Hello,

We mould educational construction kits, and schools keep asking us for a walking robot. Please design a building-block kit that makes a six-legged walking robot, insect-like in looks, for pupils of about ten and up. We expect to sell 20,000 a year.

Pupils build it in class and take it apart after the course. They have no tools, and no piece should need a push of more than 60 N. Our lesson sheets and storage trays are drawn on a 12.5 mm grid, so please keep to that.

The finished robot must stand in a locker of 350 mm long, 280 mm wide and 250 mm high, and weigh under 700 g with its cells. It carries nothing but itself. It should cross a metre of table within a minute, steer left and right, and notice an obstacle ahead on either side without touching it. Switched off, it must stand wherever its legs have stopped. Pupils will grab a leg while it walks, and that must not break anything.

It runs on 4.5 V from the AAA cells that schools already stock. A teacher must be able to change them without taking the robot apart. Pupils program it with keys on the robot or over micro USB. It should use the leads of our other kits: two-core with 3.5 x 1.35 mm barrel plugs for drives, four-core with 6P4C modular plugs for sensors. Use is indoors and dry, and IEC 62115 applies.

Our tool room builds moulds with side movements, but no collapsing or unscrewing cores. Our assembly bench is small: it can put together the electrical units, and the pupils must build everything else.

Kind regards

## Design

**1. What the brief asks of the drive**

At 620 g, my mass estimate, the robot weighs 6.1 N. It must walk, steer, and survive a held leg. The held leg sizes the pins; walking sets the gear ratio.

**2. Two motors, six legs**

Two driven joints in each leg would need twelve drives, with twelve leads and ports, fed from small cells. One motor for all legs would walk but not steer. I use one motor a side, each driving three legs from one crank. Cranks half a turn apart give a tripod gait, and opposed cranks turn the robot.

**3. Three linkages on one crank pin**

All lengths are grid steps: throw 12.5 mm, leg arm 37.5 mm, links and frame spacing 75 mm. The crank can turn fully because 12.5 + 75 is less than 37.5 + 75.
- The front and rear legs pivot on the frame and swing about 40 degrees, as their tops move between 62.5 and 87.5 mm from the crank's axis.
- The middle leg hangs on the crank pin, guided by a rocker, so its foot lifts and lowers that side.

The rear foot, 56 mm below its pivot, sweeps 56 x (sin 34° + sin 6°) = 37 mm a turn. At 60 rpm that is about 37 mm/s, counting only one side's push.

With half the weight on a middle foot, the crank needs 3.0 N x 12.5 mm = 0.038 N m; with the end legs I estimate 0.054. A 25 mm throw would need 0.076 N m for the middle foot alone, above the 0.06 N m that the motor gives continuously.

**4. Gearing a small motor down 120 to 1**

A size 130 motor gives 3.3 mN m per ampere. Four spur stages of module 0.5, with 10-tooth pinions and wheels of 42, 33, 31 and 28, give 120 to 1. At 0.35 A, less 0.1 A for running light, and 60 % efficiency, the crank gets 0.25 x 3.3 x 120 x 0.6 = 59 mN m. Three stages (43 to 1) would give under 25 mN m, too little to lift the robot.

At 0.8 A the crank gets about 0.17 N m, my stall load. The last wheel then carries 0.17 / 0.0105 = 16 N on its teeth.

Each unit is 62 x 32 x 50 mm. The two snap together back to back and fill the 100 mm between the lower rails, so they also form a cross member that keeps the rails from rolling.

**5. One stud and one socket for everything**

Separate connecting pins would add loose pieces, so each beam except the cross beam carries its own stud. Beams are 12.2 x 12.5 mm with 1.1 mm walls, in ABS, which is tough; how many builds its sockets last is to be tested. The socket is a split tube, 8.2 mm across, whose throat springs from 5.1 mm to pass a 5.5 mm head. The stud's eight-sided foot is 0.04 mm tight in the mouth, which removes play and keys it in 45 degree steps. I estimate 20 N a snap, and 25 N for the stiffer end sockets. The building order never closes more than two at once: 50 N.

Throats have 20 degree ramps and draw straight, so no collapsing core is needed. Five moulds make 53 of the 54 beams; the cross beam has its own.

**6. Pins for a held leg**

Legs and links lie in three layers, 18 mm apart: a 12.5 mm beam, a 5.2 mm pulley as spacer, and 0.15 mm of float on each side of it. Pins are 5.5 mm acetal, running in both mouths of a socket; the throat clicks into a 4.9 mm neck and only holds the beam endwise.

A held rear leg puts 0.17 / 0.0125 = 13.6 N into its link when link and throw are square. On the crank pin this acts 36.5 mm beyond the first neck: 496 N mm / 11.5 mm³ = 43 MPa, against about 65 for acetal. The 7 mm axle sees 13.6 N x 55.75 mm = 758 N mm at the rail, about 24 MPa. It runs in a plain bore through the rail, because a slit socket would spring open under that load.

**7. The controller as a saddle**

The controller is 75 mm square and sits between two ramps at 40 degrees, where pupils can see its keys. Braces from the ramp tops to the upper rails close the triangle.

Three AAA cells lie underneath. The door's captive screw is in the upper end, where a driver reaches it on the built robot, and runs in a brass insert. Each cell's outline and signs are moulded into the bay.

Each motor is limited to 0.8 A, and is stopped after a second above 0.45 A. A 1.1 A resettable fuse guards the cells. This circuit, the key switches and the USB socket are specified, but not yet in the model.

**8. Seeing without touching**

Each feeler carries an infrared emitter and a phototransistor behind a filter. A baffle between them stops light crossing inside the case. A touch switch would be simpler, but has to hit the obstacle.

**9. Leads clear of the legs**

The drive and sensor leads arch behind the controller to four sockets in its upper end. The sockets are flush with the wall, so fingers can grip the plugs.

**How it is made**
- Beams, cubes, elbows, jaws, hinges, rods, crank discs and housings: moulded ABS. Nearly all end sockets take a side core; most pieces part through the stud, so studs need no core.
- Pins, axle and pulleys: moulded acetal, which slides well on ABS.
- Gears: acetal and PA6 alternating along the train, so that like never runs on like. Gates sit in webs, in a pocket and on the pinion's end face, off running faces.
- Cell contacts: phosphor bronze from a progressive die, nickel plated.
- Keypad: polycarbonate film, embossed hot. Sensor filters: die-cut polycarbonate.
- Boards: FR4.
- Bought: motors, 2 x 14 mm gear pins, jacks, leads with plugs, infrared emitters and phototransistors, screws, the door's insert and washer, cells.

**Assembly at the works**
1. Press the pins into the gear case and drop in the gears.
2. Stand the motor on the bearing plate, press on its pinion, add the jack board and wire the two in the open. Add plate and cover, and drive two screws.
3. Screw the main board into the controller shell; add base, cells, door and keypad.
4. Close each sensor with one screw.

**Building by the pupil**
1. Left lower rail, both motor units, rear cross member, right rail.
2. Front rod, posts, upper rails, rear rod, cross beam.
3. Controller with its ramps.
4. On each side the brace, the pivots, the crank, then links and legs from the inside out, and last the jaw, feeler and sensor.
5. Leads.

For service, the outer layers come off in reverse and the axle pulls out of its gear at about 20 N.

**Check against the brief**
- Grid of 12.5 mm: met for the frame and, in side view, the linkage. Leg layers are 18 mm apart, and ramps, braces, jaws and feelers lie off the grid. Can your lesson sheets live with that? Until you answer, this stays open. Layers 25 mm apart would bend the crank pin harder.
- Size: met, within 350 x 280 x 250 mm. About 300 mm long, also with a rear leg fully back; 249 mm wide over the outer links; 205 mm high at the jaws. Twice the throw adds at most about 25 mm of height in walking.
- Under 700 g: met on the 620 g estimate; to be weighed.
- One metre in a minute: about 27 s by the rear feet's sweep. The front feet reach lower and sweep further, so some feet must slip; to be tested.
- Steering: not met; turning is to be tested. Nothing measures crank angle, so the two sides drift out of step and the robot wanders. Before release each motor unit needs a contact, not yet in the model, that draws a short pulse of current through the drive lead once a turn of its crank, so that the controller, which measures that current, can hold the sides half a turn apart. Whether the pulse stands out from the motor's own current is to be tested.
- Standing when switched off: to be tested; I estimate that it tips at 25 degrees in its worst stance. There is no brake: 54 mN m on a crank leaves 54 / 120 x 0.6 = 0.27 mN m at the motor, against 0.1 x 3.3 = 0.33 of friction. If a crank creeps, the motor unit needs a brake.
- Push under 60 N: 50 N estimated; to be tested. An end socket may need nearly 40 N to pull off, so two are best rocked apart.
- Held leg: not met near dead centre, elsewhere to be tested. The stresses above hold with link and throw square; near dead centre the link force rises, and 30 degrees from it the crank pin would see 43 / sin 30° = 86 MPa, above acetal's 65. There is no slip clutch. Before release each front and rear link, still rigid in the model, needs a detent that gives at 15 N either way, which keeps the pin at 43 x 15 / 13.6 = 47 MPa: pushed, the link shortens by up to 75 - (62.5 - 12.5) = 25 mm; pulled, it comes apart, and a pupil pushes it together. The detent has to be worked out and tested, also with a middle leg held by its top, which no link relieves, and needs new moulds. A foot held at full stall can unsnap an outrigger from its rail, which a pupil pushes back.
- Obstacle sensing: not shown. The sensors look 45 degrees outward from about 230 mm apart, so a narrow obstacle straight ahead can go unseen. Before release they must be re-aimed to cover the robot's whole width; range to be tested.
- 4.5 V, AAA cells and leads: met, with 3 x 1.5 V, 3.5 x 1.35 mm and 6P4C plugs. Keys: seven, open until their switches are drawn.
- Micro USB: open until its socket is drawn. The opening for it is in the controller's lower end, and on the built robot a plug has only about 35 mm before it meets the cross beam; a longer one needs an angled lead. USB does not charge the cells.
- Cell change on the built robot: met, with a screwdriver: one screw, then the door slides 4.2 mm and comes off.
- IEC 62115: screwed door and polarity marks are provided, the fuse is specified; to be tested.
- Moulds and bench work: met in kind. Side cores only, and the bench builds only electrical units. But these are 5 x 20,000 = 100,000 a year: the bench's hours and the moulds' cavities have to be worked out.

design.py (build123d, millimetres) builds the pieces and their assembly, and ends with product, the parts list, where each made piece names the folder of its shop programs. Its other words: bodies: what moves as one, the first standing still; joins: how the copies of a body hold; joints: a tree, each at 0 in the pose drawn; loops: pins that close a linkage; couples: gears, screws, belts and cables; cables: drawn only; order: each copy with the way it comes from, and how far; show: about six seconds of the product at work; yearly: how many are made in a year; spec: the ratings, loads, sizes and flows of such a product; drives: what moves each axis; balances: it walks, flies, swims or balances. Part 1 of 3:

FILE: design.py
"""Six-legged classroom robot of snap-together beams: two geared motors, two infrared sensors, a keypad controller."""

import functools
import math
from collections import defaultdict

from build123d import *


# Grid and beams
PITCH = 12.5
HALF = PITCH / 2
WIDTH = 12.2
WALL = 1.1
FLOOR = 1.1
DRAFT, BOSS_DRAFT = 0.5, 0.75
SLOPE = math.tan(math.radians(DRAFT))
INSIDE = WIDTH - 2 * WALL
CROSS_BEAM_CELLS = 10

# Socket: a split tube with an eight-sided mouth at each end, and between them a throat of two flats that spring apart.
# A stud goes in and comes out with about 20 N. An end socket is stiffer, so its throat is wider: 25 N in, under 40 N out, and it also takes a stud from the side.
TUBE = 8.2
MOUTH = 5.7
THROAT, END_THROAT, LAND, THROAT_ANGLE = 5.1, 5.2, 1.0, 20
SLIT = 1.0
SLOT_LENGTH, SLOT_WIDTH = 9.6, 2.2
NOTCH_LENGTH, NOTCH_WIDTH, NOTCH_DEPTH = 7.2, 1.8, 0.4
SIDE_WINDOW, SIDE_ENTRY, STAGGER, CHAMBER = 7.2, 5.4, 2.8, 6.4

# Stud: its foot stays tight in the mouth and its head on the throat's ramp, so that a joint has no play
FOOT_LENGTH, NECK, HEAD, HEAD_ANGLE = 2.4, 4.0, 5.5, 30
TIGHT = 0.04  # on the diameter
FOOT = MOUTH + 2 * HALF * SLOPE + TIGHT
THROAT_RUN, HEAD_RUN = (1 / math.tan(math.radians(angle)) for angle in (THROAT_ANGLE, HEAD_ANGLE))
SHOULDER = HALF + (LAND + (HEAD - THROAT - TIGHT) * THROAT_RUN) / 2
CATCH = SHOULDER - (HEAD - END_THROAT - TIGHT) / 2 * HEAD_RUN
HEAD_LENGTH = 0.7
LEAD_IN = 0.4
ROOT = 0.3

# Elbows, jaw corners, hinges
ELBOW_ANGLE, ELBOW_HEEL, ELBOW_ARM = 45, 5.6, 12.5
RAMP_ANGLE, RAMP_HEEL, RAMP_ARM = 40, 6.2, 13.0
DIAGONAL = PITCH * (1 + math.sqrt(2))
JAW_TWIST = 45
FORK_BODY, EAR, EAR_ROOT, EAR_TIP = 17.0, 1.6, 8.6, 3.3
BAR, CLIP, CLIP_WIDTH, CLIP_GAP, CLIP_LIP = 3.4, 6.4, 8.6, 3.1, 1.1
HINGE_PLATE, CLIP_STEP, CLIP_RIB, CLIP_RIB_RISE, CLIP_RIB_ANGLE, EAR_BLEND = 1.3, 1.1, 0.9, 0.5, 80, 1.2
PEG_LENGTH, PEG = 4.0, 5.8

# Telescopic rods
SLEEVE_END, SLEEVE_MOUTH = 80.0, 18.0
CHANNEL, TONGUE = 7.7, 7.6
DETENTS, DETENT_FIRST, DETENT_PITCH, DETENT_WIDTH, DETENT_LENGTH = 13, 21.25, PITCH / 4, 1.5, 7.0
DETENT_USED, TOOTH, FINGER, FINGER_DEPTH = 10, 0.55, 10.0, 1.7
RUNGS = 9

# Chassis, in pitches: x to the rear from the front corner cubes, y from the middle, z from the upper rails
UPPER, LOWER, DROP = 5.5, 4.5, -3
FRONT_X, MOTOR_BEAM_X, CRANK_X, REAR_X, CROSS_X, ROD_X = 3, 5, 9, 15, 16, 17
RAMP_Y, JAW_Y = 3.5, 1.5
BRACE_CELL, CONTROLLER_CELL = 6.5, 4

# Leg linkage
THROW, LEG_ARM, LINK = PITCH, 3 * PITCH, 6 * PITCH
CRANK_ANGLE = 108
STALL = 0.17  # N m at the crank
PULLEY, PULLEY_WIDTH, FLANGE, PULLEY_CORE, PULLEY_RIB, GROOVE = 19.0, 5.2, 1.3, 7.4, 1.2, 15.0
PULLEY_LAND, PULLEY_DISH = 9.0, 0.15
FLOAT, LINK_GAP = 0.15, 1.0
LAYER = PITCH + PULLEY_WIDTH + 2 * FLOAT
INNER_Y = UPPER * PITCH + PITCH + LINK_GAP
LEG_Y, OUTER_Y = INNER_Y + LAYER, INNER_Y + 2 * LAYER
PLAY, RUNNING = 0.2, 0.1  # on the diameter, of a moulded bearing and of a seat
PIN_NECK, PIN_END, PIN_TAIL = THROAT - PLAY, 2.2, 5.5  # a pin is as thick as a stud's head and runs in both mouths of a socket
PIVOT_SEAT, PIVOT_HEAD, PIVOT_HEAD_END, PIVOT_BORE = 12.0, CHAMBER - RUNNING, 10.0, 2.2
DISC, DISC_WIDTH, DISC_CROSS, DISC_CROSS_DEPTH = 40.0, 7.5, (7.6, 1.8), 1.0
DISC_WALL, DISC_BOSS, DISC_HUB, DISC_RIB = 1.6, 9.0, 12.4, 1.2
DISC_Y = INNER_Y - LAYER + HALF
CRANK_SEAT, CRANK_HEAD, CRANK_HEAD_LENGTH, CRANK_KEY = 6.2, 7.2, 1.2, (7.0, 1.8)
AXLE_HEAD, AXLE_BORE = (10.0, 2.4), 3.4
GATE_POCKET, GATE_POCKET_LENGTH = 0.6, 2.5
AXLE, AXLE_HEAD_LENGTH, AXLE_CROSS, BEARING_BLOCK = 7.0, 4.0, (5.4, 2.2), 10.0
PRONGS, PRONG_SLOT, PRONG_BARB, PRONG_LENGTH, PRONG_NOSE = 4.4, 1.3, 0.4, 6.0, 1.4
PRESS, PEG_PRESS, PIN_PRESS = 0.06, 0.1, 0.02

# Motor unit: x to the rear from the output axis, z inward from the face that lies on the rail; the two units meet back to back
CASE_Y = LOWER * PITCH - HALF
CASE_LENGTH, CASE_HEIGHT, CASE_DEPTH, CASE_X, CASE_CORNER = 62.0, 32.0, CASE_Y, 10.5, 2.5
CASE_WALL, SEAM, PLATE = 1.5, 20.5, 1.6
PLATE_LOW, PLATE_TOP = SEAM - PLATE / 2, SEAM + PLATE / 2
CASE_STUDS = [(PITCH, 0), (2 * PITCH, 0)]
BACK_STUD, BACK_SOCKET = (PITCH, HALF), (PITCH, -HALF)
CASE_SCREWS = [(35, -9.6), (-14, 9.6)]
LEDGE_X, LEDGE = 6.5, 1.2
MODULE, PINION_TEETH, SHIFT, BACKLASH = 0.5, 10, 0.35, 0.08
WHEEL_TEETH, MESH_ANGLES = (42, 33, 31, 28), (-23, 55, -55, 50)  # from the output back to the motor, 120 to 1
WHEEL_Z = ((3.9, 8.4), (8.8, 11.8), (12.2, 14.7), (15.1, 17.6))
PINION_Z = (3.7, 8.6, 12.0, 14.9)
PINION_LENGTH, PINION_NOSE, WEB, GEAR_RIM = 4.0, 3.9, 1.8, 1.4
GEAR_PIN, GEAR_PIN_LENGTH, GEAR_PIN_Z, GEAR_BOSS = 2.0, 14.0, (1.0, 3.7, 5.7), 4.4  # ISO 2338 pins
HUB, HUB_Z, HUB_SOCKET, JOURNAL, JOURNAL_LENGTH = 8.0, 0.2, 6.0, 7.8, 4.0
CATCH_Z, JOURNAL_Z = HUB_Z + HUB_SOCKET + PRONG_LENGTH, PLATE_LOW - FLOAT
CAN, CAN_FLATS, CAN_LENGTH, NOSE, TAIL, TAIL_LENGTH, SHAFT, SHAFT_LENGTH = 20.0, 15.0, 25.0, 6.0, 10.0, 2.0, 2.0, 9.5  # size 130 motor
PLUG_X, PLUG_Z, PLUG_HOLE, PLUG_TURN = -9.0, 39.5, 8.4, 40
JACK_BOARD, JACK_BOARD_AT = (20.0, 19.0), (-6.0, -4.4)
JACK_BOARD_SCREWS, WIRE_PADS = [(-13, 2), (1, -10.5)], [(1.5, -3.5), (1.5, 1.5)]
MOTOR_JACK = (PLUG_X, CASE_WALL + 0.5 - CASE_HEIGHT / 2)

# Screws 2.2 for plastics, and their bosses
SCREW, SCREW_HEAD, SCREW_HEAD_HEIGHT, SHORT_SCREW, LONG_SCREW = 2.2, 4.2, 1.8, 6.5, 9.5
PILOT, CLEARANCE, BOSS, WELL, WELL_BOSS, WELL_FLOOR = 1.7, 2.4, 4.4, 4.8, 7.0, 1.6

# Jacks and plugs: modular 6P4C, and barrel 3.5 x 1.35
MODULAR_JACK, MODULAR_PLUG, MODULAR_DEPTH, MODULAR_Z, LATCH = (18.0, 13.2, 11.5), (15.0, 9.65, 6.6), 12.0, 4.9, 3.2
# The usual hole pattern of a 6P jack for boards, as (behind the mouth, across): two snap pegs 10.16 apart, and tails staggered at 1.27
JACK_PEGS, JACK_PEG, JACK_PEG_HOLE = [(7.9, -5.08), (7.9, 5.08)], 3.0, 3.25
JACK_TAILS, JACK_TAIL, JACK_TAIL_HOLE, JACK_TAIL_LENGTH = [(14.25 + 2.54 * (k % 2), 1.27 * (k - 1.5)) for k in range(4)], 0.5, 0.9, 3.0
BARREL_JACK, BARREL, BARREL_DEPTH, BARREL_Z = (11.0, 6.0, 7.2), 3.5, 9.0, 4.2
GRIP, GRIP_LENGTH, RELIEF, RELIEF_LENGTH = 7.6, 12.0, 5.4, 15.0
SENSOR_LEAD, MOTOR_LEAD = 4.4, 2.2

# Controller: x up the ramp from its middle, z out of the keypad from the studs
SHELL, SHELL_CORNER, SHELL_WALL, SHELL_EDGE = 6 * PITCH, 3.5, 2.0, 1.2
SCOOP, SCOOP_RADIUS, GRIP_RADIUS = 4.0, 30.0, 23.0
SCALLOP, SCALLOP_RADIUS = 2.5, 25.0
LEADER_X, LEADER_PITCH, LEADER, LEADER_DEPTH = 30.0, 4.2, 0.6, 0.3
RIM_Z, DECK_Z, CROWN_Z, BOTTOM_Z = -7.0, 5.5, 10.5, -18.0
LIP, LIP_HEIGHT, BASE_FLOOR = 1.0, 1.2, 1.6
LOBE_AT, LOBE, WAIST = (17.3, 19.3), 8.5, (20.7, 22.7)
CROWN_FOOT, CROWN_TOP, CROWN_EDGE, CROWN_BLEND = 5.2, 4.0, 2.8, 1.5
CEILING_Z = CROWN_Z - SHELL_WALL
PANEL, PANEL_RECESS = 0.26, 0.3  # 10 mil overlay film with its hard coat; a key closes at 4 to 5 N
KEY, KEY_HOLE, KEY_RISE, EMBOSS_ANGLE = 10.6, 13.0, 0.45, 55
KEYS = [(x, side * y) for x, y in ((15.8, 16.5), (1.0, 12.8), (-13.8, 16.5)) for side in (1, -1)] + [(-11.2, 0)]
LAMP, LAMP_HOLE, LAMP_RISE = 2.2, 3.2, 0.3
LAMPS = [(x, side * 22.6) for x in (21.8, -20.4) for side in (1, -1)] + [(-2.4, 0)]
GRIP_GROOVES, GRIP_PITCH, GRIP_GROOVE, GRIP_DEPTH = 8, 2.4, 1.2, 0.5
SHELL_STUDS = [(x, side) for x in (-1.5 * PITCH, 1.5 * PITCH) for side in (1, -1)]
SHELL_SCREWS = [(x, y) for x in (-30.5, 30.5) for y in (-30.5, 30.5)]
MAIN_BOARD, MAIN_BOARD_X, BOARD_Z, BOARD, SMALL_BOARD = (67.4, 55.0), 1.3, 0.4, 1.6, 1.2
BOARD_TOP, BOARD_CORNER = BOARD_Z + BOARD, 1.0
BOARD_SCREWS = [(14, 0), (-20, 7.5), (-20, -7.5)]
MOTOR_PORTS, SENSOR_PORTS = [(SHELL / 2, 22.0), (SHELL / 2, 11.0)], [(37.0, -2.0), (37.0, -17.0)]  # the jacks' mouths, flush so that fingers can hold the plugs
USB_WIDTH, USB_HEIGHT, PORT_GAP = 8.4, 3.2, 0.2  # opening for a USB micro-B socket
USB_SINK, USB_WALL = 0.5, 0.9  # how deep its mouth lies (a mated plug's body stays 1.3 off it), and the wall beside the board's edge
PORT_OPENINGS = [(MOTOR_PORTS, *BARREL_JACK[1:]), (SENSOR_PORTS, *MODULAR_JACK[1:])]
TAIL_ROOM, TAIL_ROOM_X, TAIL_ROOM_DEPTH = (16.0, 52.0), 26.0, 0.5
SWITCH_HEIGHT = 8.5  # tact switches 6 x 6 of 1 N, which end 0.15 under the keys
CELL, CELL_LENGTH, CELL_PIP, CELL_Z = 10.3, 44.3, (3.7, 1.2), -11.0  # IEC R03 (AAA)
CELL_X, CELL_POLES = (-15.0, -4.0, 7.0), (1, -1, 1)
BAY, BAY_X, BAY_ROOF_Z, BAY_WALL = (33.2, 51.0), -4.0, -5.6, 1.4
MARK, MARK_LINE, MARK_DEPTH, MARK_SIGN, MARK_SIGN_Y = (7.0, 32.0), 0.7, 0.3, 3.4, 12.0
DOOR_FROM, DOOR_TO, DOOR_WIDTH, DOOR_SLIDE = -28.5, 22.0, 53.0, 4.2
TAB, TAB_Y, HOOK, HOOK_X = (3.4, 6.0, 1.2), 12.0, (3.6, 3.4, 1.2), 17.5
LOCK_X, LOCK_Y, LOCK_Z, LOCK_WIDTH, LOCK_BOSS = 33.0, 16.5, -12.4, 8.0, 6.4
DOOR_SCREW, DOOR_SCREW_LENGTH, DOOR_SCREW_HEAD, DOOR_SCREW_HOLE = 2.5, 6.0, (5.0, 2.1), 2.7  # ISO 7045
INSERT, INSERT_LENGTH, KEEPER, KEEPER_THICKNESS = 3.5, 4.0, 5.0, 0.5
STRIP, STRIP_WIDTH, STRIP_BEND, TAG, TAG_LENGTH, TAG_HOLE, TAG_SHIFT = 0.25, 5.0, 0.75, 1.0, 2.6, 1.3, 0.25
STRIP_Y, STRIP_FOOT, STRIP_NECK, STRIP_NOSE, NOSE_ANGLE = 26.0, 3.0, 2.0, 3.6, 35
STRIP_SLOT, STRIP_SLOT_Y = (6.0, 5.8), 22.4
CELL_PLAY, STOP_OFFSET = 0.45, 3.8

# Sensor: x forward from the face with the stud, y up, z from the seam into the lid
SENSOR_LENGTH, SENSOR_SIDE, SENSOR_CORNER, SENSOR_EDGE, SENSOR_WALL = 28.5, 18.5, 2.0, 1.3, 1.5
FRAME, WINDOW, FRAME_RISE, WINDOW_Y, WINDOW_Z = (6.2, 12.0), (4.2, 10.0), 0.8, 3.6, 1.0
SENSOR_JACK_X, SENSOR_JACK_Y = 9.8, 11.2
SENSOR_BOARD, SENSOR_BOARD_X, SENSOR_BOARD_Z, SENSOR_SCREW = (23.6, 14.8), 13.8, -5.6, (20.3, 0)
SENSOR_BOARD_HOLE, FILTER_CORNER = BOSS + 0.5, 1.0
FILTER, OPTIC, OPTIC_X, OPTIC_LEGS = (14.8, 15.3, 0.5), (1.5, 4.5, 5.7), 23.6, 2.54
LID_Z = SENSOR_SIDE / 2 - SENSOR_WALL
FILTER_X, BOARD_RIB, STUD_TONGUE, GUIDE_X, GUIDE = 26.35, (4.6, -2.6), 8.4, 20.0, 1.4
BAFFLE_X, BAFFLE, JACK_ROOM = 22.9, 1.3, 0.3

STANDING = (Align.CENTER, Align.CENTER, Align.MIN)
FROM_X = (Align.MIN, Align.CENTER)
OPEN_FACE, SMOOTH_FACE = Plane.XY.offset(HALF), Plane.XY.offset(-HALF)


def polar(length, angle):
    return Vector(length * math.cos(math.radians(angle)), length * math.sin(math.radians(angle)))


def meet(a, to_a, b, to_b):
    """The upper of the two points that lie to_a from a and to_b from b."""
    span = (b - a).length
    along = (to_a**2 - to_b**2 + span**2) / (2 * span)
    way = (b - a) / span
    return max((a + way * along + Vector(-way.Y, way.X) * side * math.sqrt(to_a**2 - along**2) for side in (1, -1)), key=lambda p: p.Y)


# The linkage and the controller's saddle in side view, as (x, z)
FRONT_PIVOT, CRANK_AXIS, REAR_PIVOT = (Vector(x, DROP) * PITCH for x in (FRONT_X, CRANK_X, REAR_X))
CRANK_PIN = CRANK_AXIS + polar(THROW, CRANK_ANGLE)
FRONT_TOP = meet(FRONT_PIVOT, LEG_ARM, CRANK_PIN, LINK)
MIDDLE_TOP = meet(CRANK_PIN, LEG_ARM, FRONT_PIVOT, LINK)
REAR_TOP = meet(REAR_PIVOT, LEG_ARM, CRANK_PIN, LINK)
RAMP_START = Vector(HALF + RAMP_HEEL, 0) + polar(RAMP_ARM, RAMP_ANGLE)
BRACE_TOP, BRACE_FOOT = RAMP_START + polar(BRACE_CELL * PITCH, RAMP_ANGLE), Vector(REAR_X * PITCH, PITCH)
FORK = ((BRACE_FOOT - BRACE_TOP).length - 5 * PITCH) / 2

# Axes of the output gear, the three compound gears and the motor
GEAR_AXES = [Vector(0, 0)]
for count, angle in zip(WHEEL_TEETH, MESH_ANGLES):
    GEAR_AXES.append(GEAR_AXES[-1] + polar(MODULE * (count + PINION_TEETH) / 2, angle))
MOTOR_AXIS = GEAR_AXES[-1]
PIN_SEAT_Z = [z + GEAR_PIN_LENGTH + FLOAT for z in GEAR_PIN_Z]
JACK_BOARD_TOP = PLUG_Z - BARREL_Z


# ---------------------------------------------------------------- features that the pieces share


def octagon(flats):
    with BuildSketch() as shape:
        RegularPolygon(flats / 2, 8, major_radius=False, rotation=22.5)
    return shape.sketch


def throat_outline(throat):
    """The mouth's outline, narrowed only where the tube springs: across the slit."""
    corner = MOUTH / math.sqrt(2)
    long, wide = MOUTH / 2, throat / 2
    half = [(long, corner - long), (corner - wide, wide), (wide - corner, wide), (-long, corner - long)]
    with BuildSketch() as shape:
        Polygon(*half, *[(-x, -y) for x, y in half], align=None)
    return shape.sketch


def cross(size, grown=0.0):
    span, arm = size
    with BuildSketch() as shape:
        Rectangle(span + grown, arm + grown)
        Rectangle(arm + grown, span + grown)
        Circle((span + grown) / 2, mode=Mode.INTERSECT)
    return shape.sketch


def drafted(outline, height):
    """Sections for a body that is widest at the parting, z = 0, and keeps its corners sharp up to height on both sides."""
    with BuildSketch() as face:
        add(outline)
        offset(amount=-height * SLOPE, kind=Kind.INTERSECTION)
    return [Pos(0, 0, -height) * face.sketch, outline, Pos(0, 0, height) * face.sketch]


def head_outline(end):
    """Half section of the lead-in at the end of a stud or pin."""
    return [(end - LEAD_IN, HEAD / 2), (end, HEAD / 2 - LEAD_IN), (end, 0)]


@functools.cache
def stud_foot():
    """Eight-sided, with the taper of a socket's mouth and a lead-in."""
    with BuildPart() as part:
        with BuildSketch(Plane.YZ.offset(-ROOT)):
            add(octagon(FOOT + 2 * ROOT * SLOPE))
        extrude(amount=ROOT + FOOT_LENGTH, taper=DRAFT)
        chamfer(part.faces().sort_by(Axis.X)[-1].edges(), ROOT)
    return part.part


@functools.cache
def stud(keyed=True):
    """Along x, on a face at x = 0. The eight-sided foot keys it in steps of 45 degrees; a round one swivels."""
    collar = (MOUTH - 2 * ROOT if keyed else MOUTH) / 2
    neck = [(FOOT_LENGTH + collar - NECK / 2, NECK / 2), (SHOULDER - (HEAD - NECK) / 2 * HEAD_RUN, NECK / 2)]
    with BuildPart() as part:
        with BuildSketch():
            Polygon((-ROOT, 0), (-ROOT, collar), (FOOT_LENGTH, collar), *neck, (SHOULDER, HEAD / 2), *head_outline(SHOULDER + HEAD_LENGTH), align=None)
        revolve(axis=Axis.X)
        if keyed:
            add(stud_foot())
    return part.part


@functools.cache
def half_bore(throat=THROAT):
    """One mouth of a socket, from the middle of the throat up to the face."""
    with BuildPart() as part:
        ramp_top = (LAND + (MOUTH - throat) * THROAT_RUN) / 2
        for z, outline in ((0, throat_outline(throat)), (LAND / 2, throat_outline(throat)), (ramp_top, octagon(MOUTH)), (HALF + ROOT, octagon(MOUTH + 2 * (HALF + ROOT) * SLOPE))):
            with BuildSketch(Plane.XY.offset(z)):
                add(outline)
        loft(ruled=True)
    return part.part


@functools.cache
def post(diameter, height):
    """A round boss with draft, standing on z = 0; the diameter is that of its top."""
    with BuildPart() as part:
        Cone(diameter / 2 + height * math.tan(math.radians(BOSS_DRAFT)), diameter / 2, height, align=STANDING)
    return part.part


@functools.cache
def seat(diameter, depth, lead_in=ROOT):
    """A hole with a lead-in, from its mouth at z = 0 upward."""
    with BuildPart() as part:
        Cylinder(diameter / 2, depth, align=STANDING)
        Cone(diameter / 2 + lead_in, diameter / 2, lead_in, align=STANDING)
    return part.part


@functools.cache
def bore(diameter, length, lead_in=ROOT):
    """A hole with a lead-in at both ends, from z = 0 upward."""
    with BuildPart() as part:
        add(seat(diameter, length, lead_in))
        mirror(about=Plane.XY.offset(length / 2))
    return part.part


@functools.cache
def socket_tube():
    with BuildPart() as part:
        with Locations((0, 0, FLOOR - HALF)):
            add(post(TUBE, PITCH - FLOOR))
    return part.part


@functools.cache
def socket_bore():
    """Both mouths, the slit that lets the tube spring, and the cross in the smooth face."""
    with BuildPart() as part:
        add(half_bore())
        add(half_bore(), rotation=(180, 0, 0))
        with BuildSketch(OPEN_FACE):
            Rectangle(SLOT_LENGTH, SLIT + 2 * HALF * SLOPE)
        extrude(amount=-HALF, taper=DRAFT)
        with BuildSketch(SMOOTH_FACE):
            Rectangle(SLOT_LENGTH, SLOT_WIDTH)
        extrude(amount=HALF, taper=math.degrees(math.atan((SLOT_WIDTH - SLIT) / PITCH)))
        with BuildSketch(SMOOTH_FACE):
            Rectangle(NOTCH_WIDTH, NOTCH_LENGTH)
        extrude(amount=NOTCH_DEPTH)
    return part.part


def gap(width, side, start=0.0):
    """Section of a drafted slot from start to the open face (side 1) or the smooth face (side -1)."""
    inner, outer = width / 2 + 0.1 * start / HALF, width / 2 + 0.1
    with BuildSketch() as shape:
        Polygon(*[(side * y, side * z) for y, z in ((-inner, start), (inner, start), (outer, HALF), (-outer, HALF))], align=None)
    return shape.sketch


@functools.cache
def end_socket(back, side_core=True):
    """All that is hollow in an end cell, from its face at x = 0 to its back wall: a trough whose two halves spring apart."""
    with BuildPart() as part:
        with BuildSketch(OPEN_FACE):
            with Locations((WALL, 0)):
                Rectangle(back - WALL, INSIDE, align=FROM_X)
        extrude(amount=-HALF, taper=DRAFT)
        with BuildSketch(Plane.YZ):
            Circle(TUBE / 2)
        extrude(amount=back, mode=Mode.SUBTRACT)
        with Locations((HALF, 0, 0)):
            add(half_bore(END_THROAT), rotation=(0, -90, 0))
        with BuildSketch(Plane.YZ.offset(HALF)):
            add(throat_outline(END_THROAT), rotation=90)
        extrude(amount=CATCH - HALF)
        # the chamber for the head, open to the smooth face
        window_end = back - PITCH * SLOPE
        with BuildSketch(Plane.YZ.offset(CATCH)):
            Circle(CHAMBER / 2)
            Rectangle(2 * MOUTH, MOUTH, align=(Align.CENTER, Align.MIN), mode=Mode.INTERSECT)
            add(gap(CHAMBER, -1))
            add(gap(SIDE_WINDOW, -1, WALL))
        extrude(amount=window_end - CATCH)
        for top, reach in ((CHAMBER / 2 + 0.1, CHAMBER / 2 + 0.1), (0, TUBE / 2)):
            with BuildSketch(Plane.XZ):
                Polygon((window_end, -HALF), (window_end, top), (window_end - 2 * SLOPE * (HALF + top), top), align=None)
            extrude(amount=reach, both=True, mode=Mode.SUBTRACT)
        # the slit, and the way in from the side past two lips; without a side core the lips are staggered instead
        land = HALF - LAND / 2
        gaps = [(gap(SLIT, 1), -ROOT, window_end - 2 * PITCH * SLOPE)]
        if side_core:
            gaps += [(gap(SIDE_WINDOW, -1, MOUTH / 2), -ROOT, CATCH), (gap(SIDE_ENTRY, -1), -ROOT, land - 1.5 * WALL), (gap(END_THROAT, -1), -ROOT, CATCH)]
        else:
            gaps += [(gap(SLIT, -1), -ROOT, CATCH)]
            for side, width, start, end in ((-1, MOUTH + 0.2, -ROOT, STAGGER), (1, MOUTH + 0.2, STAGGER + 0.05, land), (1, END_THROAT, land - ROOT, CATCH), (-1, CHAMBER - RUNNING, CATCH, CATCH + WALL)):
                with BuildSketch():
                    with Locations((start, 0)):
                        Rectangle(end - start, width, align=FROM_X)
                extrude(amount=side * HALF, taper=-BOSS_DRAFT)
        for outline, start, end in gaps:
            with BuildSketch(Plane.YZ.offset(start)):
                add(outline)
            extrude(amount=end - start)
    return part.part


def cells(first, count, back=WALL / 2, front=WALL / 2):
    """Square pockets round count sockets along x, the first at x = first; back and front are the walls at the row's ends."""
    with BuildSketch() as shape:
        for k in range(count):
            start = first + k * PITCH - HALF + (back if k == 0 else WALL / 2)
            end = first + k * PITCH + HALF - (front if k == count - 1 else WALL / 2)
            with Locations((start, 0)):
                Rectangle(end - start, INSIDE, align=FROM_X)
    return shape.sketch


# ---------------------------------------------------------------- building pieces


def axle_bearing():
    """A plain bore through a beam. Its draft runs from the middle, so that the loaded axle lies along a flank and not on an edge."""
    waist = (AXLE + PLAY) / 2
    mouth = waist + (HALF - ROOT) * math.tan(math.radians(BOSS_DRAFT))
    half = [(waist, 0), (mouth, HALF - ROOT), (mouth + ROOT, HALF), (0, HALF)]
    with BuildPart() as part:
        with BuildSketch(Plane.XZ):
            Polygon(*half, *[(r, -z) for r, z in reversed(half[1:])], align=None)
        revolve(axis=Axis.Z)
    return part.part


def beam(count, bearing=None):
    """An end socket round the origin, count - 1 sockets along x, and a stud. One cell may be a bearing instead of a socket."""
    end = count * PITCH - HALF
    with BuildPart() as part:
        with BuildSketch():
            with Locations((-HALF, 0)):
                Rectangle(count * PITCH, WIDTH, align=FROM_X)
        extrude(amount=HALF, both=True, taper=DRAFT)
        with Locations((-HALF, 0)):
            add(end_socket(PITCH - (WALL / 2 if count > 1 else WALL)), mode=Mode.SUBTRACT)
        if count > 1:
            with BuildSketch(OPEN_FACE):
                if bearing:
                    beside = BEARING_BLOCK / 2 - HALF
                    add(cells(PITCH, bearing - 1, front=beside))
                    add(cells((bearing + 1) * PITCH, count - bearing - 1, back=beside, front=WALL))
                else:
                    add(cells(PITCH, count - 1, front=WALL))
            extrude(amount=FLOOR - PITCH, taper=DRAFT, mode=Mode.SUBTRACT)
            with Locations(*[(k * PITCH, 0) for k in range(1, count) if k != bearing]):
                add(socket_tube())
                add(socket_bore(), mode=Mode.SUBTRACT)
        if bearing:
            with Locations((bearing * PITCH, 0)):
                add(axle_bearing(), mode=Mode.SUBTRACT)
        with Locations((end, 0)):
            add(stud())
    return part.part


def make_beam_1():
    return beam(1)


def make_beam_2():
    return beam(2)


def make_beam_4():
    return beam(4)


def make_beam_8():
    return beam(8)


def make_motor_beam():
    """The middle of a lower rail: behind the crank disc, one cell is a plain, unslit bearing for the axle"""
    return beam(8, bearing=CRANK_X - MOTOR_BEAM_X)


def make_cross_beam():
    """One length with a socket at each end"""
    holes = CROSS_BEAM_CELLS - 2
    with BuildPart() as part:
        with BuildSketch():
            Rectangle(CROSS_BEAM_CELLS * PITCH, WIDTH)
        extrude(amount=HALF, both=True, taper=DRAFT)
        with PolarLocations(CROSS_BEAM_CELLS * HALF, 2):
            add(end_socket(PITCH - WALL / 2), rotation=(0, 0, 180), mode=Mode.SUBTRACT)
        with BuildSketch(OPEN_FACE):
            add(cells((1 - holes) * HALF, holes))
        extrude(amount=FLOOR - PITCH, taper=DRAFT, mode=Mode.SUBTRACT)
        with GridLocations(PITCH, 0, holes, 1):
            add(socket_tube())
            add(socket_bore(), mode=Mode.SUBTRACT)
    return part.part


def cube(studs, width):
    with BuildPart() as part:
        with BuildSketch():
            Rectangle(PITCH, width)
        extrude(amount=HALF, both=True, taper=DRAFT)
        with BuildSketch(OPEN_FACE):
            Rectangle(PITCH - 2 * WALL, width - 2 * WALL)
        extrude(amount=FLOOR - PITCH, taper=DRAFT, mode=Mode.SUBTRACT)
        add(socket_tube())
        add(socket_bore(), mode=Mode.SUBTRACT)
        with PolarLocations(HALF, studs):
            add(stud())
    return part.part


def make_two_stud_cube():
    return cube(2, WIDTH)


def make_four_stud_cube():
    return cube(4, PITCH)


def elbow_mouth(angle, heel, arm):
    """An elbow's socket face, with x pointing into it."""
    return Location(Vector(heel, 0) + polar(arm, angle), angle + 180)


def elbow(angle, heel, arm):
    """A stud on the face at x = 0, and an end socket bent toward y."""
    mitre = WIDTH / 2 * math.tan(math.radians(angle / 2))
    mouth, side = elbow_mouth(angle, heel, arm), polar(WIDTH / 2, angle + 90)
    with BuildPart() as part:
        with BuildSketch(mode=Mode.PRIVATE) as outline:
            Polygon((0, -WIDTH / 2), (heel + mitre, -WIDTH / 2), mouth.position - side, mouth.position + side, (heel - mitre, WIDTH / 2), (0, WIDTH / 2), align=None)
        loft(drafted(outline.sketch, HALF), ruled=True)
        with Locations(mouth):
            add(end_socket(arm - mitre - WALL), mode=Mode.SUBTRACT)
        with BuildSketch(OPEN_FACE):
            add(outline.sketch)
            offset(amount=-WALL, kind=Kind.INTERSECTION)
            with Locations(mouth):
                Rectangle(arm - mitre, 2 * WIDTH, align=FROM_X, mode=Mode.SUBTRACT)
        extrude(amount=FLOOR - PITCH, taper=DRAFT, mode=Mode.SUBTRACT)
        add(stud(), rotation=(0, 0, 180))
    return part.part


def make_elbow():
    return elbow(ELBOW_ANGLE, ELBOW_HEEL, ELBOW_ARM)


def make_ramp_elbow():
    return elbow(RAMP_ANGLE, RAMP_HEEL, RAMP_ARM)


CORNER_MOUTHS = [Location(polar(reach, angle), angle + 180) for reach, angle in ((2.5 * PITCH, 0), (DIAGONAL, 45), (2.5 * PITCH, 90))]


def make_jaw_corner():
    """Two arms of three cells along x and y, and a third end socket between them."""
    edge, gusset = WIDTH / 2, DIAGONAL - PITCH
    inner, far = HALF + WALL / 2, (gusset - WALL / 2) * math.sqrt(2)
    with BuildPart() as part:
        with BuildSketch(mode=Mode.PRIVATE) as outline:
            Polygon((-edge, -edge), (2.5 * PITCH, -edge), (2.5 * PITCH, edge), (1.55 * PITCH, edge), (edge, 1.55 * PITCH), (edge, 2.5 * PITCH), (-edge, 2.5 * PITCH), align=None)
            with Locations(CORNER_MOUTHS[1]):
                Rectangle(1.5 * PITCH, WIDTH, align=FROM_X)
        loft(drafted(outline.sketch, HALF), ruled=True)
        for mouth, side_core in zip(CORNER_MOUTHS, (True, False, True)):
            with Locations(mouth):
                add(end_socket(PITCH - WALL / 2, side_core), mode=Mode.SUBTRACT)
        with BuildSketch(OPEN_FACE):
            add(cells(0, 2, back=HALF - INSIDE / 2))
            add(cells(PITCH, 1), rotation=90)
            Polygon((inner, inner), (far - inner, inner), (inner, far - inner), align=None)
        extrude(amount=FLOOR - PITCH, taper=DRAFT, mode=Mode.SUBTRACT)
        with Locations((PITCH, 0), *[Location((0, y, 0), 90) for y in (0, PITCH)]):
            add(socket_tube())
            add(socket_bore(), mode=Mode.SUBTRACT)
    return part.part


def make_hinge_fork():
    """An end socket at x = 0, and two ears that carry a bar at x = FORK."""
    with BuildPart() as part:
        with BuildSketch(mode=Mode.PRIVATE) as outline:
            Rectangle(FORK + EAR_TIP + 1, WIDTH, align=FROM_X)
            with Locations((FORK_BODY, 0)):
                RectangleRounded(FORK, WIDTH - 2 * EAR, EAR_BLEND, align=FROM_X, mode=Mode.SUBTRACT)
        loft(drafted(outline.sketch, HALF), ruled=True)
        with BuildSketch(Plane.XZ):
            Rectangle(FORK_BODY + 0.2, 2 * PITCH, align=FROM_X)
            Polygon((FORK_BODY, -EAR_ROOT / 2), (FORK, -EAR_TIP), (FORK, EAR_TIP), (FORK_BODY, EAR_ROOT / 2), align=None)
            with Locations((FORK, 0)):
                Circle(EAR_TIP)
        extrude(amount=PITCH, both=True, mode=Mode.INTERSECT)
        add(end_socket(PITCH - WALL / 2), mode=Mode.SUBTRACT)
        with BuildSketch(OPEN_FACE):
            with Locations((PITCH + WALL / 2, 0)):
                Rectangle(FORK_BODY - PITCH - 1.5 * WALL, INSIDE, align=FROM_X)
        extrude(amount=FLOOR - PITCH, taper=DRAFT, mode=Mode.SUBTRACT)
        with Locations((FORK, 0)):
            Cylinder(BAR / 2, WIDTH - EAR, rotation=(90, 0, 0))
    return part.part


@functools.cache
def hinge_clip():
    """A plate on x = 0 with a step and a ribbed C that snaps round a fork's bar; the bar lies along z."""
    with BuildPart() as part:
        with BuildSketch():
            Rectangle(HINGE_PLATE, WIDTH, align=FROM_X)
        extrude(amount=WIDTH / 2, both=True, taper=DRAFT)
        with BuildSketch(mode=Mode.PRIVATE) as outline:
            with Locations((HINGE_PLATE / 2, 0)):
                Rectangle(HALF - BAR / 2 - HINGE_PLATE / 2, BAR, align=FROM_X)
                Rectangle(HINGE_PLATE / 2 + CLIP_STEP, CLIP, align=FROM_X)
            with Locations((HALF, 0)):
                Circle(CLIP / 2)
                for side in (1, -1):
                    Rectangle(CLIP / 2 + CLIP_RIB_RISE, CLIP_RIB, rotation=side * CLIP_RIB_ANGLE, align=FROM_X)
                Circle(BAR / 2 + 0.01, mode=Mode.SUBTRACT)
                Rectangle(CLIP, CLIP_GAP, align=FROM_X, mode=Mode.SUBTRACT)
            flare = CLIP_GAP / 2 + (CLIP / 2 - CLIP_LIP) / THROAT_RUN
            Polygon((HALF + CLIP_LIP, -CLIP_GAP / 2), (HALF + CLIP / 2, -flare), (HALF + CLIP / 2, flare), (HALF + CLIP_LIP, CLIP_GAP / 2), align=None, mode=Mode.SUBTRACT)
        loft(drafted(outline.sketch, CLIP_WIDTH / 2), ruled=True)
    return part.part


def make_hinge_swivel():
    with BuildPart() as part:
        add(hinge_clip())
        add(stud(keyed=False), rotation=(0, 0, 180))
    return part.part


def make_hinge_foot():
    """Its short peg shares a socket with the stud of the post below"""
    with BuildPart() as part:
        add(hinge_clip())
        with BuildSketch(Plane.YZ.offset(ROOT)):
            add(octagon(PEG + PEG_PRESS))
        extrude(amount=-PEG_LENGTH - ROOT, taper=DRAFT)
        chamfer(part.faces().sort_by(Axis.X)[0].edges(), LEAD_IN)
    return part.part


@functools.cache
def rod_head():
    """The two sockets at either end of a telescopic rod, as what is cut."""
    with BuildPart() as pockets:
        with BuildSketch(OPEN_FACE):
            add(cells(0, 2, back=WALL, front=WALL))
        extrude(amount=FLOOR - PITCH, taper=DRAFT)
        with Locations((0, 0), (PITCH, 0)):
            add(socket_tube(), mode=Mode.SUBTRACT)
            add(socket_bore())
    return pockets.part


def make_rod_sleeve():
    bridge = SLEEVE_END - SLEEVE_MOUTH
    with BuildPart() as part:
        with BuildSketch():
            with Locations((-HALF, 0)):
                Rectangle(SLEEVE_END + HALF, WIDTH, align=FROM_X)
        extrude(amount=HALF, both=True, taper=DRAFT)
        add(rod_head(), mode=Mode.SUBTRACT)
        with BuildSketch(OPEN_FACE):
            with Locations((1.5 * PITCH, 0)):
                Rectangle(bridge - 1.5 * PITCH, CHANNEL + 2 * PITCH * SLOPE, align=FROM_X)
        extrude(amount=-HALF - CHANNEL / 2, taper=DRAFT, mode=Mode.SUBTRACT)
        with BuildSketch(Plane.YZ.offset(SLEEVE_END)):
            Rectangle(CHANNEL + 2 * SLEEVE_MOUTH * SLOPE, CHANNEL + 2 * SLEEVE_MOUTH * SLOPE)
        extrude(amount=-SLEEVE_MOUTH - 1, taper=DRAFT, mode=Mode.SUBTRACT)
        with BuildSketch(SMOOTH_FACE):
            with Locations(*[(DETENT_FIRST + k * DETENT_PITCH, 0) for k in range(DETENTS)]):
                Rectangle(DETENT_WIDTH, DETENT_LENGTH)
        extrude(amount=HALF, taper=DRAFT, mode=Mode.SUBTRACT)
        with Locations(Location((-HALF, 0, 0), 180)):
            add(stud())
    return part.part


TOOTH_X = 2 * UPPER * PITCH - DETENT_FIRST - DETENT_USED * DETENT_PITCH
TONGUE_END = TOOTH_X + 2


def make_rod_slider():
    top, inner = TONGUE / 2, TONGUE - 2 * WALL
    with BuildPart() as part:
        with BuildSketch():
            with Locations((HALF, 0)):
                Rectangle(2 * PITCH, WIDTH)
        extrude(amount=HALF, both=True, taper=DRAFT)
        with BuildSketch():
            with Locations((PITCH, 0)):
                Rectangle(TONGUE_END - PITCH, TONGUE, align=FROM_X)
        extrude(amount=top, both=True, taper=DRAFT)
        add(rod_head(), mode=Mode.SUBTRACT)
        with BuildSketch(Plane.XY.offset(top)):
            with Locations(*[(1.5 * PITCH + WALL + k * HALF, 0) for k in range(RUNGS)]):
                Rectangle(HALF - WALL, inner, align=FROM_X)
        extrude(amount=FLOOR - TONGUE, taper=DRAFT, mode=Mode.SUBTRACT)
        # a sprung finger between two prongs, whose tooth clicks into the sleeve's slots
        with BuildSketch(Plane.XY.offset(-top)):
            with Locations((TONGUE_END - FINGER, 0)):
                Rectangle(2 * FINGER, inner, align=FROM_X)
        extrude(amount=TONGUE, taper=DRAFT, mode=Mode.SUBTRACT)
        with BuildSketch(Plane.XZ):
            half = DETENT_WIDTH / 2
            root, under = TONGUE_END - FINGER - 1, top - FINGER_DEPTH
            Polygon((root, under), (TOOTH_X + half, under), (TOOTH_X + half, top), (TOOTH_X + half - TOOTH, top + TOOTH), (TOOTH_X - half + TOOTH, top + TOOTH), (TOOTH_X - half, top), (root, top), align=None)
        extrude(amount=inner / 2 - WALL, both=True)
        with Locations(Location((-HALF, 0, 0), 180)):
            add(stud())
    return part.part


# ---------------------------------------------------------------- pivots and crank


@functools.cache
def pulley():
    """About x, round the origin: two dished flanges, a core and four ribs."""
    side, rim = PULLEY_WIDTH / 2, PULLEY / 2
    flange = [(side, 0), (side, PULLEY_LAND / 2), (side - PULLEY_DISH, rim), (side - FLANGE, rim), (side - FLANGE - PULLEY_DISH, PULLEY_CORE / 2)]
    with BuildPart() as part:
        with BuildSketch() as section:
            Polygon(*flange, *[(-x, r) for x, r in reversed(flange)], align=None)
            fillet(section.vertices().group_by(Axis.Y)[-1], LEAD_IN)
        revolve(axis=Axis.X)
        with BuildSketch(Plane.YZ):
            Rectangle(GROOVE, PULLEY_RIB)
            Rectangle(PULLEY_RIB, GROOVE)
        extrude(amount=side - FLANGE / 2, both=True)
    return part.part


def make_pulley():
    """It slides over a pin, and spaces two beams."""
    with BuildPart() as part:
        add(pulley())
        with Locations((-PULLEY_WIDTH / 2, 0)):
            add(bore(HEAD + PLAY, PULLEY_WIDTH), rotation=(0, 90, 0), mode=Mode.SUBTRACT)
    return part.part


def pin_outline(throats):
    """Half section of a pin, from its first neck to its end: the throat of each beam that it carries clicks into a neck."""
    run_out = LAND / 2 + (HEAD - PIN_NECK) / 2 * THROAT_RUN
    neck = ((-run_out, HEAD), (-LAND / 2, PIN_NECK), (LAND / 2, PIN_NECK), (run_out, HEAD))
    return [(x + step, diameter / 2) for x in throats for step, diameter in neck] + head_outline(throats[-1] + PIN_END)


def make_link_pivot():
    """Along x from the middle of the inner beam, which its long end fills"""
    with BuildPart() as part:
        with BuildSketch():
            Polygon(*[(-x, r) for x, r in reversed(head_outline(PIN_TAIL))], *pin_outline([0, LAYER]), align=None)
        revolve(axis=Axis.X)
    return part.part


OUTRIGGER_Y = (UPPER + 1.5) * PITCH
OUTRIGGER_HUB = LEG_Y - HALF - FLOAT - PULLEY_WIDTH - OUTRIGGER_Y


def pivot(layers):
    """A pulley with a pin for the beams in layers. Its seat lies on an end socket at x = 0; its head is square behind,
    so that it goes in from the side and a leg can't lever it out"""
    face, waist = OUTRIGGER_HUB + PULLEY_WIDTH, (END_THROAT - RUNNING) / 2
    head = [(-PIVOT_HEAD_END, 0), (-PIVOT_HEAD_END, PIVOT_HEAD / 2 - LEAD_IN), (LEAD_IN - PIVOT_HEAD_END, PIVOT_HEAD / 2), (-CATCH, PIVOT_HEAD / 2), (-CATCH, waist)]
    hub = [(0, waist), (0, FOOT / 2 + ROOT), (PIVOT_SEAT / 2 * SLOPE, PIVOT_SEAT / 2), (OUTRIGGER_HUB + FLANGE / 2, PIVOT_SEAT / 2), (OUTRIGGER_HUB + FLANGE / 2, HEAD / 2)]
    with BuildPart() as part:
        with Locations((OUTRIGGER_HUB + PULLEY_WIDTH / 2, 0)):
            add(pulley())
        with BuildSketch():
            Polygon(*head, *hub, *pin_outline([y - OUTRIGGER_Y for y in layers]), align=None)
        revolve(axis=Axis.X)
        add(stud_foot(), rotation=(0, 0, 180))
        with BuildSketch(Plane.YZ.offset(-PIVOT_HEAD_END)):
            Circle(PIVOT_BORE / 2)
        extrude(amount=PIVOT_HEAD_END + face - FLANGE, taper=BOSS_DRAFT, mode=Mode.SUBTRACT)
    return part.part


def make_rear_pivot():
    return pivot([LEG_Y])


def make_front_pivot():
    return pivot([LEG_Y, OUTER_Y])


def make_crank_pin():
    """Along x from the disc's face. It slides through the disc from behind, up to its keyed head, and the inner link keeps it there"""
    back = -CRANK_SEAT - CRANK_HEAD_LENGTH
    head = [(back, 0), (back, HEAD / 2), (back + LEAD_IN, CRANK_HEAD / 2), (-CRANK_SEAT, CRANK_HEAD / 2), (-CRANK_SEAT, HEAD / 2)]
    with BuildPart() as part:
        with BuildSketch():
            Polygon(*head, *pin_outline([y - DISC_Y for y in (INNER_Y, LEG_Y, OUTER_Y)]), align=None)
        revolve(axis=Axis.X)
        with BuildSketch(Plane.YZ.offset(-CRANK_SEAT)):
            add(cross(CRANK_KEY))
        extrude(amount=DISC_CROSS_DEPTH - RUNNING)
    return part.part


DISC_HUB_LENGTH = DISC_Y - CASE_Y - PITCH - FLOAT


def make_crank_disc():
    """Its smooth face is at z = 0, its hollow side toward the rail, on which its hub runs."""
    with BuildPart() as part:
        with BuildSketch(Plane.XY.offset(DISC_WIDTH)):
            Circle(DISC / 2)
        extrude(amount=-DISC_WIDTH, taper=2 * DRAFT)
        chamfer(part.faces().sort_by(Axis.Z)[0].edges(), LEAD_IN)
        with BuildSketch(Plane.XY.offset(DISC_WIDTH)):
            Circle(DISC / 2 - DISC_WALL)
        extrude(amount=DISC_WALL - DISC_WIDTH, taper=2 * DRAFT, mode=Mode.SUBTRACT)
        # a ring and four spokes tie the bosses together against the crank pin's leverage
        with BuildSketch(Plane.XY.offset(CRANK_SEAT - LEAD_IN)):
            Circle(THROW + DISC_RIB / 2)
            Circle(THROW - DISC_RIB / 2, mode=Mode.SUBTRACT)
            for angle in (0, 90):
                Rectangle(2 * THROW, DISC_RIB, rotation=angle)
        extrude(amount=DISC_WALL + LEAD_IN - CRANK_SEAT, taper=-BOSS_DRAFT)
        add(post(DISC_HUB, DISC_HUB_LENGTH))
        add(bore(AXLE + RUNNING, DISC_HUB_LENGTH), mode=Mode.SUBTRACT)
        with BuildSketch(Plane.XY.offset(AXLE_HEAD_LENGTH + RUNNING)):
            add(cross(AXLE_HEAD, RUNNING))
        extrude(amount=-AXLE_HEAD_LENGTH - RUNNING, taper=-DRAFT, mode=Mode.SUBTRACT)
        with PolarLocations(THROW, 4):
            add(post(DISC_BOSS, CRANK_SEAT))
            add(bore(HEAD + RUNNING, CRANK_SEAT), mode=Mode.SUBTRACT)
        for z, outline in ((0, cross(DISC_CROSS)), (CRANK_SEAT - DISC_CROSS_DEPTH, cross(CRANK_KEY, RUNNING))):
            with BuildSketch(Plane.XY.offset(z)):
                with PolarLocations(THROW, 4):
                    add(outline)
            extrude(amount=DISC_CROSS_DEPTH, mode=Mode.SUBTRACT)
    return part.part


AXLE_FACE, AXLE_TIP = CASE_Y - DISC_Y + RUNNING, CATCH_Z + PRONG_BARB + PRONG_NOSE


def make_axle():
    """Along x, inward from the gear case's face. A cross head drives the disc, the journal runs in the rail, and a cross slides
    into the output gear, where two prongs click in and let go at about 20 N."""
    shoulder, root, barb = HUB_Z - ROOT, HUB_Z + HUB_SOCKET - RUNNING, PRONGS / 2 + PRONG_BARB
    cone = (AXLE - AXLE_CROSS[0]) / 2
    with BuildPart() as part:
        with BuildSketch():
            Polygon((root, 0), (root, PRONGS / 2), (CATCH_Z, PRONGS / 2), (CATCH_Z + PRONG_BARB, barb), (AXLE_TIP - 1.5 * PRONG_BARB * HEAD_RUN, barb), (AXLE_TIP, barb - 1.5 * PRONG_BARB), (AXLE_TIP, 0), align=None)
        revolve(axis=Axis.X)
        Box(2 * AXLE_TIP, AXLE, AXLE_CROSS[1] - PLAY, mode=Mode.INTERSECT)
        with BuildSketch():
            with Locations((AXLE_TIP, 0)):
                SlotOverall(2 * (AXLE_TIP - root), PRONG_SLOT)
        extrude(amount=AXLE, both=True, mode=Mode.SUBTRACT)
        with BuildSketch(Plane.YZ.offset(shoulder)):
            add(cross(AXLE_CROSS))
        extrude(amount=root - shoulder, taper=DRAFT)
        with BuildSketch():
            Polygon((AXLE_FACE, 0), (AXLE_FACE, AXLE / 2), (shoulder - cone, AXLE / 2), (shoulder, AXLE_CROSS[0] / 2), (shoulder, 0), align=None)
        revolve(axis=Axis.X)
        with BuildSketch(Plane.YZ.offset(AXLE_FACE)):
            add(cross(AXLE_HEAD))
        extrude(amount=AXLE_HEAD_LENGTH)
        # a pocket at the inner end of one arm keeps the gate's stub off the disc
        with Locations((AXLE_FACE + AXLE_HEAD_LENGTH, AXLE_HEAD[0] / 2 - GATE_POCKET)):
            Box(GATE_POCKET_LENGTH, GATE_POCKET, AXLE, align=(Align.MAX, Align.MIN, Align.CENTER), mode=Mode.SUBTRACT)
        with BuildSketch(Plane.YZ.offset(AXLE_FACE)):
            Circle(AXLE_BORE / 2)
        extrude(amount=-AXLE_FACE - AXLE / 2, taper=BOSS_DRAFT, mode=Mode.SUBTRACT)
    return part.part


# ---------------------------------------------------------------- motor unit


@functools.cache
def teeth(count, shift):
    """Involute spur teeth of 20 degrees, the first on the x axis."""
    pressure, radius = math.radians(20), MODULE * count / 2
    base, root, tip = radius * math.cos(pressure), radius + MODULE * (shift - 1.25), radius + MODULE * (shift + 1)
    thickness = MODULE * (math.pi / 2 + 2 * shift * math.tan(pressure)) - BACKLASH / 2

    def half_angle(r):
        roll = math.acos(min(base / r, 1))
        return math.degrees(thickness / (2 * radius) + math.tan(pressure) - pressure - math.tan(roll) + roll)

    radii = (root, base, (base + tip) / 2, tip)
    rise, fall = ([polar(r, side * half_angle(r)) for r in radii] for side in (-1, 1))
    with BuildLine() as tooth:
        for flank in (rise, fall):
            Line(*flank[:2])
            ThreePointArc(*flank[1:])
        Line(rise[-1], fall[-1])
        Line(fall[0], polar(root, 360 / count - half_angle(root)))
    with BuildSketch() as shape:
        add(Face(Wire([edge.rotate(Axis.Z, 360 * k / count) for k in range(count) for edge in tooth.edges()])))
    return shape.sketch


def web_recess(stage, hub):
    """The hollow between a wheel's hub and its rim."""
    with BuildSketch() as shape:
        Circle(MODULE * (WHEEL_TEETH[stage] / 2 - 1.25 - SHIFT) - GEAR_RIM)
        Circle(hub / 2, mode=Mode.SUBTRACT)
    return shape.sketch

def make_output_gear():
    """Its hollow hub runs in the case and in the plate; behind the cross socket is the step that the axle's prongs catch."""
    low, top = WHEEL_Z[0]
    throat, chamber, floor = (PRONGS + PLAY) / 2, (PRONGS + PLAY) / 2 + PRONG_BARB, HUB_Z + HUB_SOCKET
    outside = [(0, HUB_Z), (HUB / 2 - ROOT, HUB_Z), (HUB / 2, HUB_Z + ROOT), (HUB / 2, top), (JOURNAL / 2, JOURNAL_Z - ROOT), (JOURNAL / 2 - ROOT, JOURNAL_Z)]
    inside = [(chamber + (JOURNAL_Z - CATCH_Z) * SLOPE, JOURNAL_Z), (chamber, CATCH_Z + PRONG_BARB), (throat, CATCH_Z), (throat - PRONG_LENGTH * SLOPE, floor), (0, floor)]
    with BuildPart() as part:
        with BuildSketch(Plane.XY.offset(low)):
            add(teeth(WHEEL_TEETH[0], -SHIFT))
            Circle(HUB / 2 - ROOT, mode=Mode.SUBTRACT)
        extrude(amount=top - low)
        with BuildSketch(Plane.XY.offset(top)):
            add(web_recess(0, HUB))
        extrude(amount=WEB + low - top, taper=BOSS_DRAFT, mode=Mode.SUBTRACT)
        with BuildSketch(Plane.XZ):
            Polygon(*outside, *inside, align=None)
        revolve(axis=Axis.Z)
        with BuildSketch(Plane.XY.offset(HUB_Z)):
            add(cross(AXLE_CROSS, RUNNING))
        extrude(amount=HUB_SOCKET, taper=DRAFT, mode=Mode.SUBTRACT)
        with Locations((0, 0, HUB_Z)):
            Cone(AXLE_CROSS[0] / 2 + ROOT, AXLE_CROSS[1] / 2, (AXLE_CROSS[0] - AXLE_CROSS[1]) / 4, align=STANDING, mode=Mode.SUBTRACT)
        # a pocket in the hub's inner end keeps the gate's stub off the plate
        with Locations((0, 0, JOURNAL_Z)):
            Box(JOURNAL, GATE_POCKET_LENGTH, GATE_POCKET, align=(Align.MIN, Align.CENTER, Align.MAX), mode=Mode.SUBTRACT)
    return part.part


def compound_gear(stage):
    low, top = WHEEL_Z[stage]
    with BuildPart() as part:
        with BuildSketch(Plane.XY.offset(low)):
            add(teeth(WHEEL_TEETH[stage], -SHIFT))
        extrude(amount=top - low)
        with BuildSketch(Plane.XY.offset(top)):
            add(web_recess(stage, GEAR_BOSS))
        extrude(amount=WEB + low - top, mode=Mode.SUBTRACT)
        with BuildSketch(Plane.XY.offset(low)):
            add(teeth(PINION_TEETH, SHIFT))
        extrude(amount=PINION_Z[stage - 1] - low)
        with Locations((0, 0, PINION_Z[stage - 1])):
            add(bore(GEAR_PIN + RUNNING, top - PINION_Z[stage - 1]), mode=Mode.SUBTRACT)
    return part.part


def make_third_gear():
    return compound_gear(1)


def make_second_gear():
    return compound_gear(2)


def make_first_gear():
    return compound_gear(3)


SHAFT_END, PINION_TOP = PLATE_TOP - SHAFT_LENGTH, PINION_Z[-1] + PINION_LENGTH


def make_pinion():
    """It is pressed on until the shaft's end meets the floor of its bore; its nose and bevelled teeth lead it into mesh."""
    nose, tip = PINION_NOSE / 2, MODULE * (PINION_TEETH / 2 + SHIFT + 1) + RUNNING
    end, bevel = SHAFT_END - WALL, PINION_Z[-1] + PLAY - (tip - nose)
    with BuildPart() as part:
        with BuildSketch(Plane.XY.offset(end)):
            add(teeth(PINION_TEETH, SHIFT))
        extrude(amount=PINION_TOP - end)
        with BuildSketch(Plane.XZ):
            Polygon((0, end), (nose - LEAD_IN, end), (nose, end + LEAD_IN), (nose, bevel), (tip, PINION_Z[-1] + PLAY), (tip, PINION_TOP), (0, PINION_TOP), align=None)
        revolve(axis=Axis.Z, mode=Mode.INTERSECT)
        with Locations((0, 0, PINION_TOP)):
            add(seat(SHAFT - PRESS, PINION_TOP - SHAFT_END), rotation=(180, 0, 0), mode=Mode.SUBTRACT)
    return part.part


def case_outline(inset=0.0):
    with BuildSketch() as shape:
        with Locations((CASE_X, 0)):
            RectangleRounded(CASE_LENGTH - 2 * inset, CASE_HEIGHT - 2 * inset, CASE_CORNER - inset)
    return shape.sketch


@functools.cache
def well(depth):
    """The hollow for a screw's head and shank, rising from z = 0 to the seat of the head at depth."""
    with BuildPart() as part:
        add(post(WELL, depth))
        Cylinder(CLEARANCE / 2, depth + WELL_FLOOR, align=STANDING)
    return part.part


def case_ribs():
    """Webs that tie each screw's boss to the wall beside it, and two ledges that hold the plate near the output gear."""
    with BuildSketch() as shape:
        with Locations(*[(x, math.copysign((abs(y) + CASE_HEIGHT / 2) / 2, y)) for x, y in CASE_SCREWS]):
            Rectangle(WALL, CASE_HEIGHT / 2 - abs(CASE_SCREWS[0][1]) - CASE_WALL)
        with Locations(*[(LEDGE_X, side * (CASE_HEIGHT / 2 - CASE_WALL - LEDGE / 4)) for side in (1, -1)]):
            Rectangle(WALL, 1.5 * LEDGE)
    return shape.sketch


def case_half(depth):
    """A tub from the seam, with a lead-in for the plate."""
    with BuildPart() as part:
        with BuildSketch(Plane.XY.offset(SEAM)):
            add(case_outline())
        extrude(amount=depth, taper=DRAFT)
        with BuildSketch(Plane.XY.offset(SEAM)):
            add(case_outline(CASE_WALL))
        extrude(amount=depth - math.copysign(CASE_WALL, depth), taper=DRAFT, mode=Mode.SUBTRACT)
        chamfer(part.faces().filter_by(Plane.XY).sort_by_distance((CASE_X, CASE_HEIGHT / 2, SEAM))[0].inner_wires()[0].edges(), ROOT)
    return part.part


def make_gear_case():
    with BuildPart() as part:
        add(case_half(-SEAM))
        add(post(HUB + 2 * CASE_WALL, WHEEL_Z[0][0] - FLOAT))
        add(bore(HUB + PLAY, WHEEL_Z[0][0] - FLOAT), mode=Mode.SUBTRACT)
        for axis, gear_z, pin_z in zip(GEAR_AXES[1:], PINION_Z, GEAR_PIN_Z):
            with Locations(axis):
                add(post(GEAR_BOSS - 0.2, gear_z - FLOAT))
            with Locations(axis + Vector(0, 0, gear_z - FLOAT)):
                add(seat(GEAR_PIN - PIN_PRESS, gear_z - FLOAT - pin_z), rotation=(180, 0, 0), mode=Mode.SUBTRACT)
        with BuildSketch(Plane.XY.offset(PLATE_LOW)):
            add(case_ribs())
        extrude(amount=CASE_WALL - PLATE_LOW, taper=-DRAFT)
        with Locations(*CASE_SCREWS):
            add(post(WELL_BOSS, PLATE_LOW))
            add(well(PLATE_LOW - WELL_FLOOR), mode=Mode.SUBTRACT)
        with Locations(*CASE_STUDS):
            add(stud(), rotation=(0, 90, 0))
    return part.part


def make_bearing_plate():
    """It spigots both halves of the case, and carries the inner ends of the gears, the motor and its jack board"""
    board_z = JACK_BOARD_TOP - SMALL_BOARD
    with BuildPart() as part:
        with BuildSketch(Plane.XY.offset(PLATE_LOW)):
            add(case_outline(CASE_WALL + RUNNING))
        extrude(amount=PLATE)
        chamfer(part.faces().filter_by(Plane.XY).edges(), ROOT)
        # a pocket in the edge keeps the gate's stub off the case
        with Locations((CASE_X, part.part.bounding_box().max.Y, SEAM)):
            Box(GATE_POCKET_LENGTH, GATE_POCKET, PLATE, align=(Align.CENTER, Align.MAX, Align.CENTER), mode=Mode.SUBTRACT)
        with Locations((0, 0, PLATE_LOW)):
            add(post(JOURNAL + 2 * CASE_WALL, JOURNAL_LENGTH), rotation=(180, 0, 0))
        with Locations((0, 0, PLATE_LOW - JOURNAL_LENGTH)):
            add(post(JOURNAL + PLAY, JOURNAL_LENGTH), mode=Mode.SUBTRACT)
            add(seat(JOURNAL + PLAY, 2 * LEAD_IN, LEAD_IN), mode=Mode.SUBTRACT)
        # blind seats shut the gear pins in; their bosses are cored from behind
        for axis, (_, end), floor in zip(GEAR_AXES[1:], WHEEL_Z[1:], PIN_SEAT_Z):
            with Locations(axis + Vector(0, 0, PLATE_LOW)):
                add(post(GEAR_BOSS, PLATE_LOW - end - FLOAT), rotation=(180, 0, 0))
            with Locations(axis + Vector(0, 0, end + FLOAT)):
                add(seat(GEAR_PIN + RUNNING / 2, floor - end - FLOAT, LEAD_IN), mode=Mode.SUBTRACT)
            with Locations(axis + Vector(0, 0, PLATE_TOP)):
                add(post(GEAR_PIN, PLATE_TOP - floor - WALL), rotation=(180, 0, 0), mode=Mode.SUBTRACT)
        with BuildSketch(Plane.XY.offset(PLATE_TOP)):
            with Locations(MOTOR_AXIS):
                with GridLocations(CAN_FLATS + RUNNING + CASE_WALL, 0, 2, 1):
                    Rectangle(CASE_WALL, CAN_FLATS / 2)
        extrude(amount=2.5)
        chamfer(part.faces().group_by(Axis.Z)[-1].edges(), ROOT)
        with Locations(*[(x, y, PLATE_TOP) for x, y in JACK_BOARD_SCREWS]):
            add(post(BOSS, board_z - PLATE_TOP))
        with Locations(*[(x, y, board_z) for x, y in JACK_BOARD_SCREWS]):
            add(seat(PILOT, SHORT_SCREW + 1), rotation=(180, 0, 0), mode=Mode.SUBTRACT)
        with Locations(*[(x, y, PLATE_LOW) for x, y in CASE_SCREWS]):
            Cylinder(CLEARANCE / 2, PLATE, align=STANDING, mode=Mode.SUBTRACT)
        with Locations(MOTOR_AXIS + Vector(0, 0, PLATE_TOP)):
            add(seat(NOSE + RUNNING, PLATE), rotation=(180, 0, 0), mode=Mode.SUBTRACT)
    return part.part


def plug_hole():
    with BuildPart() as part:
        with Locations((PLUG_X, -CASE_HEIGHT / 2, PLUG_Z)):
            Cylinder(PLUG_HOLE / 2, 2 * CASE_WALL + 1, rotation=(90, 0, 0))
    return part.part
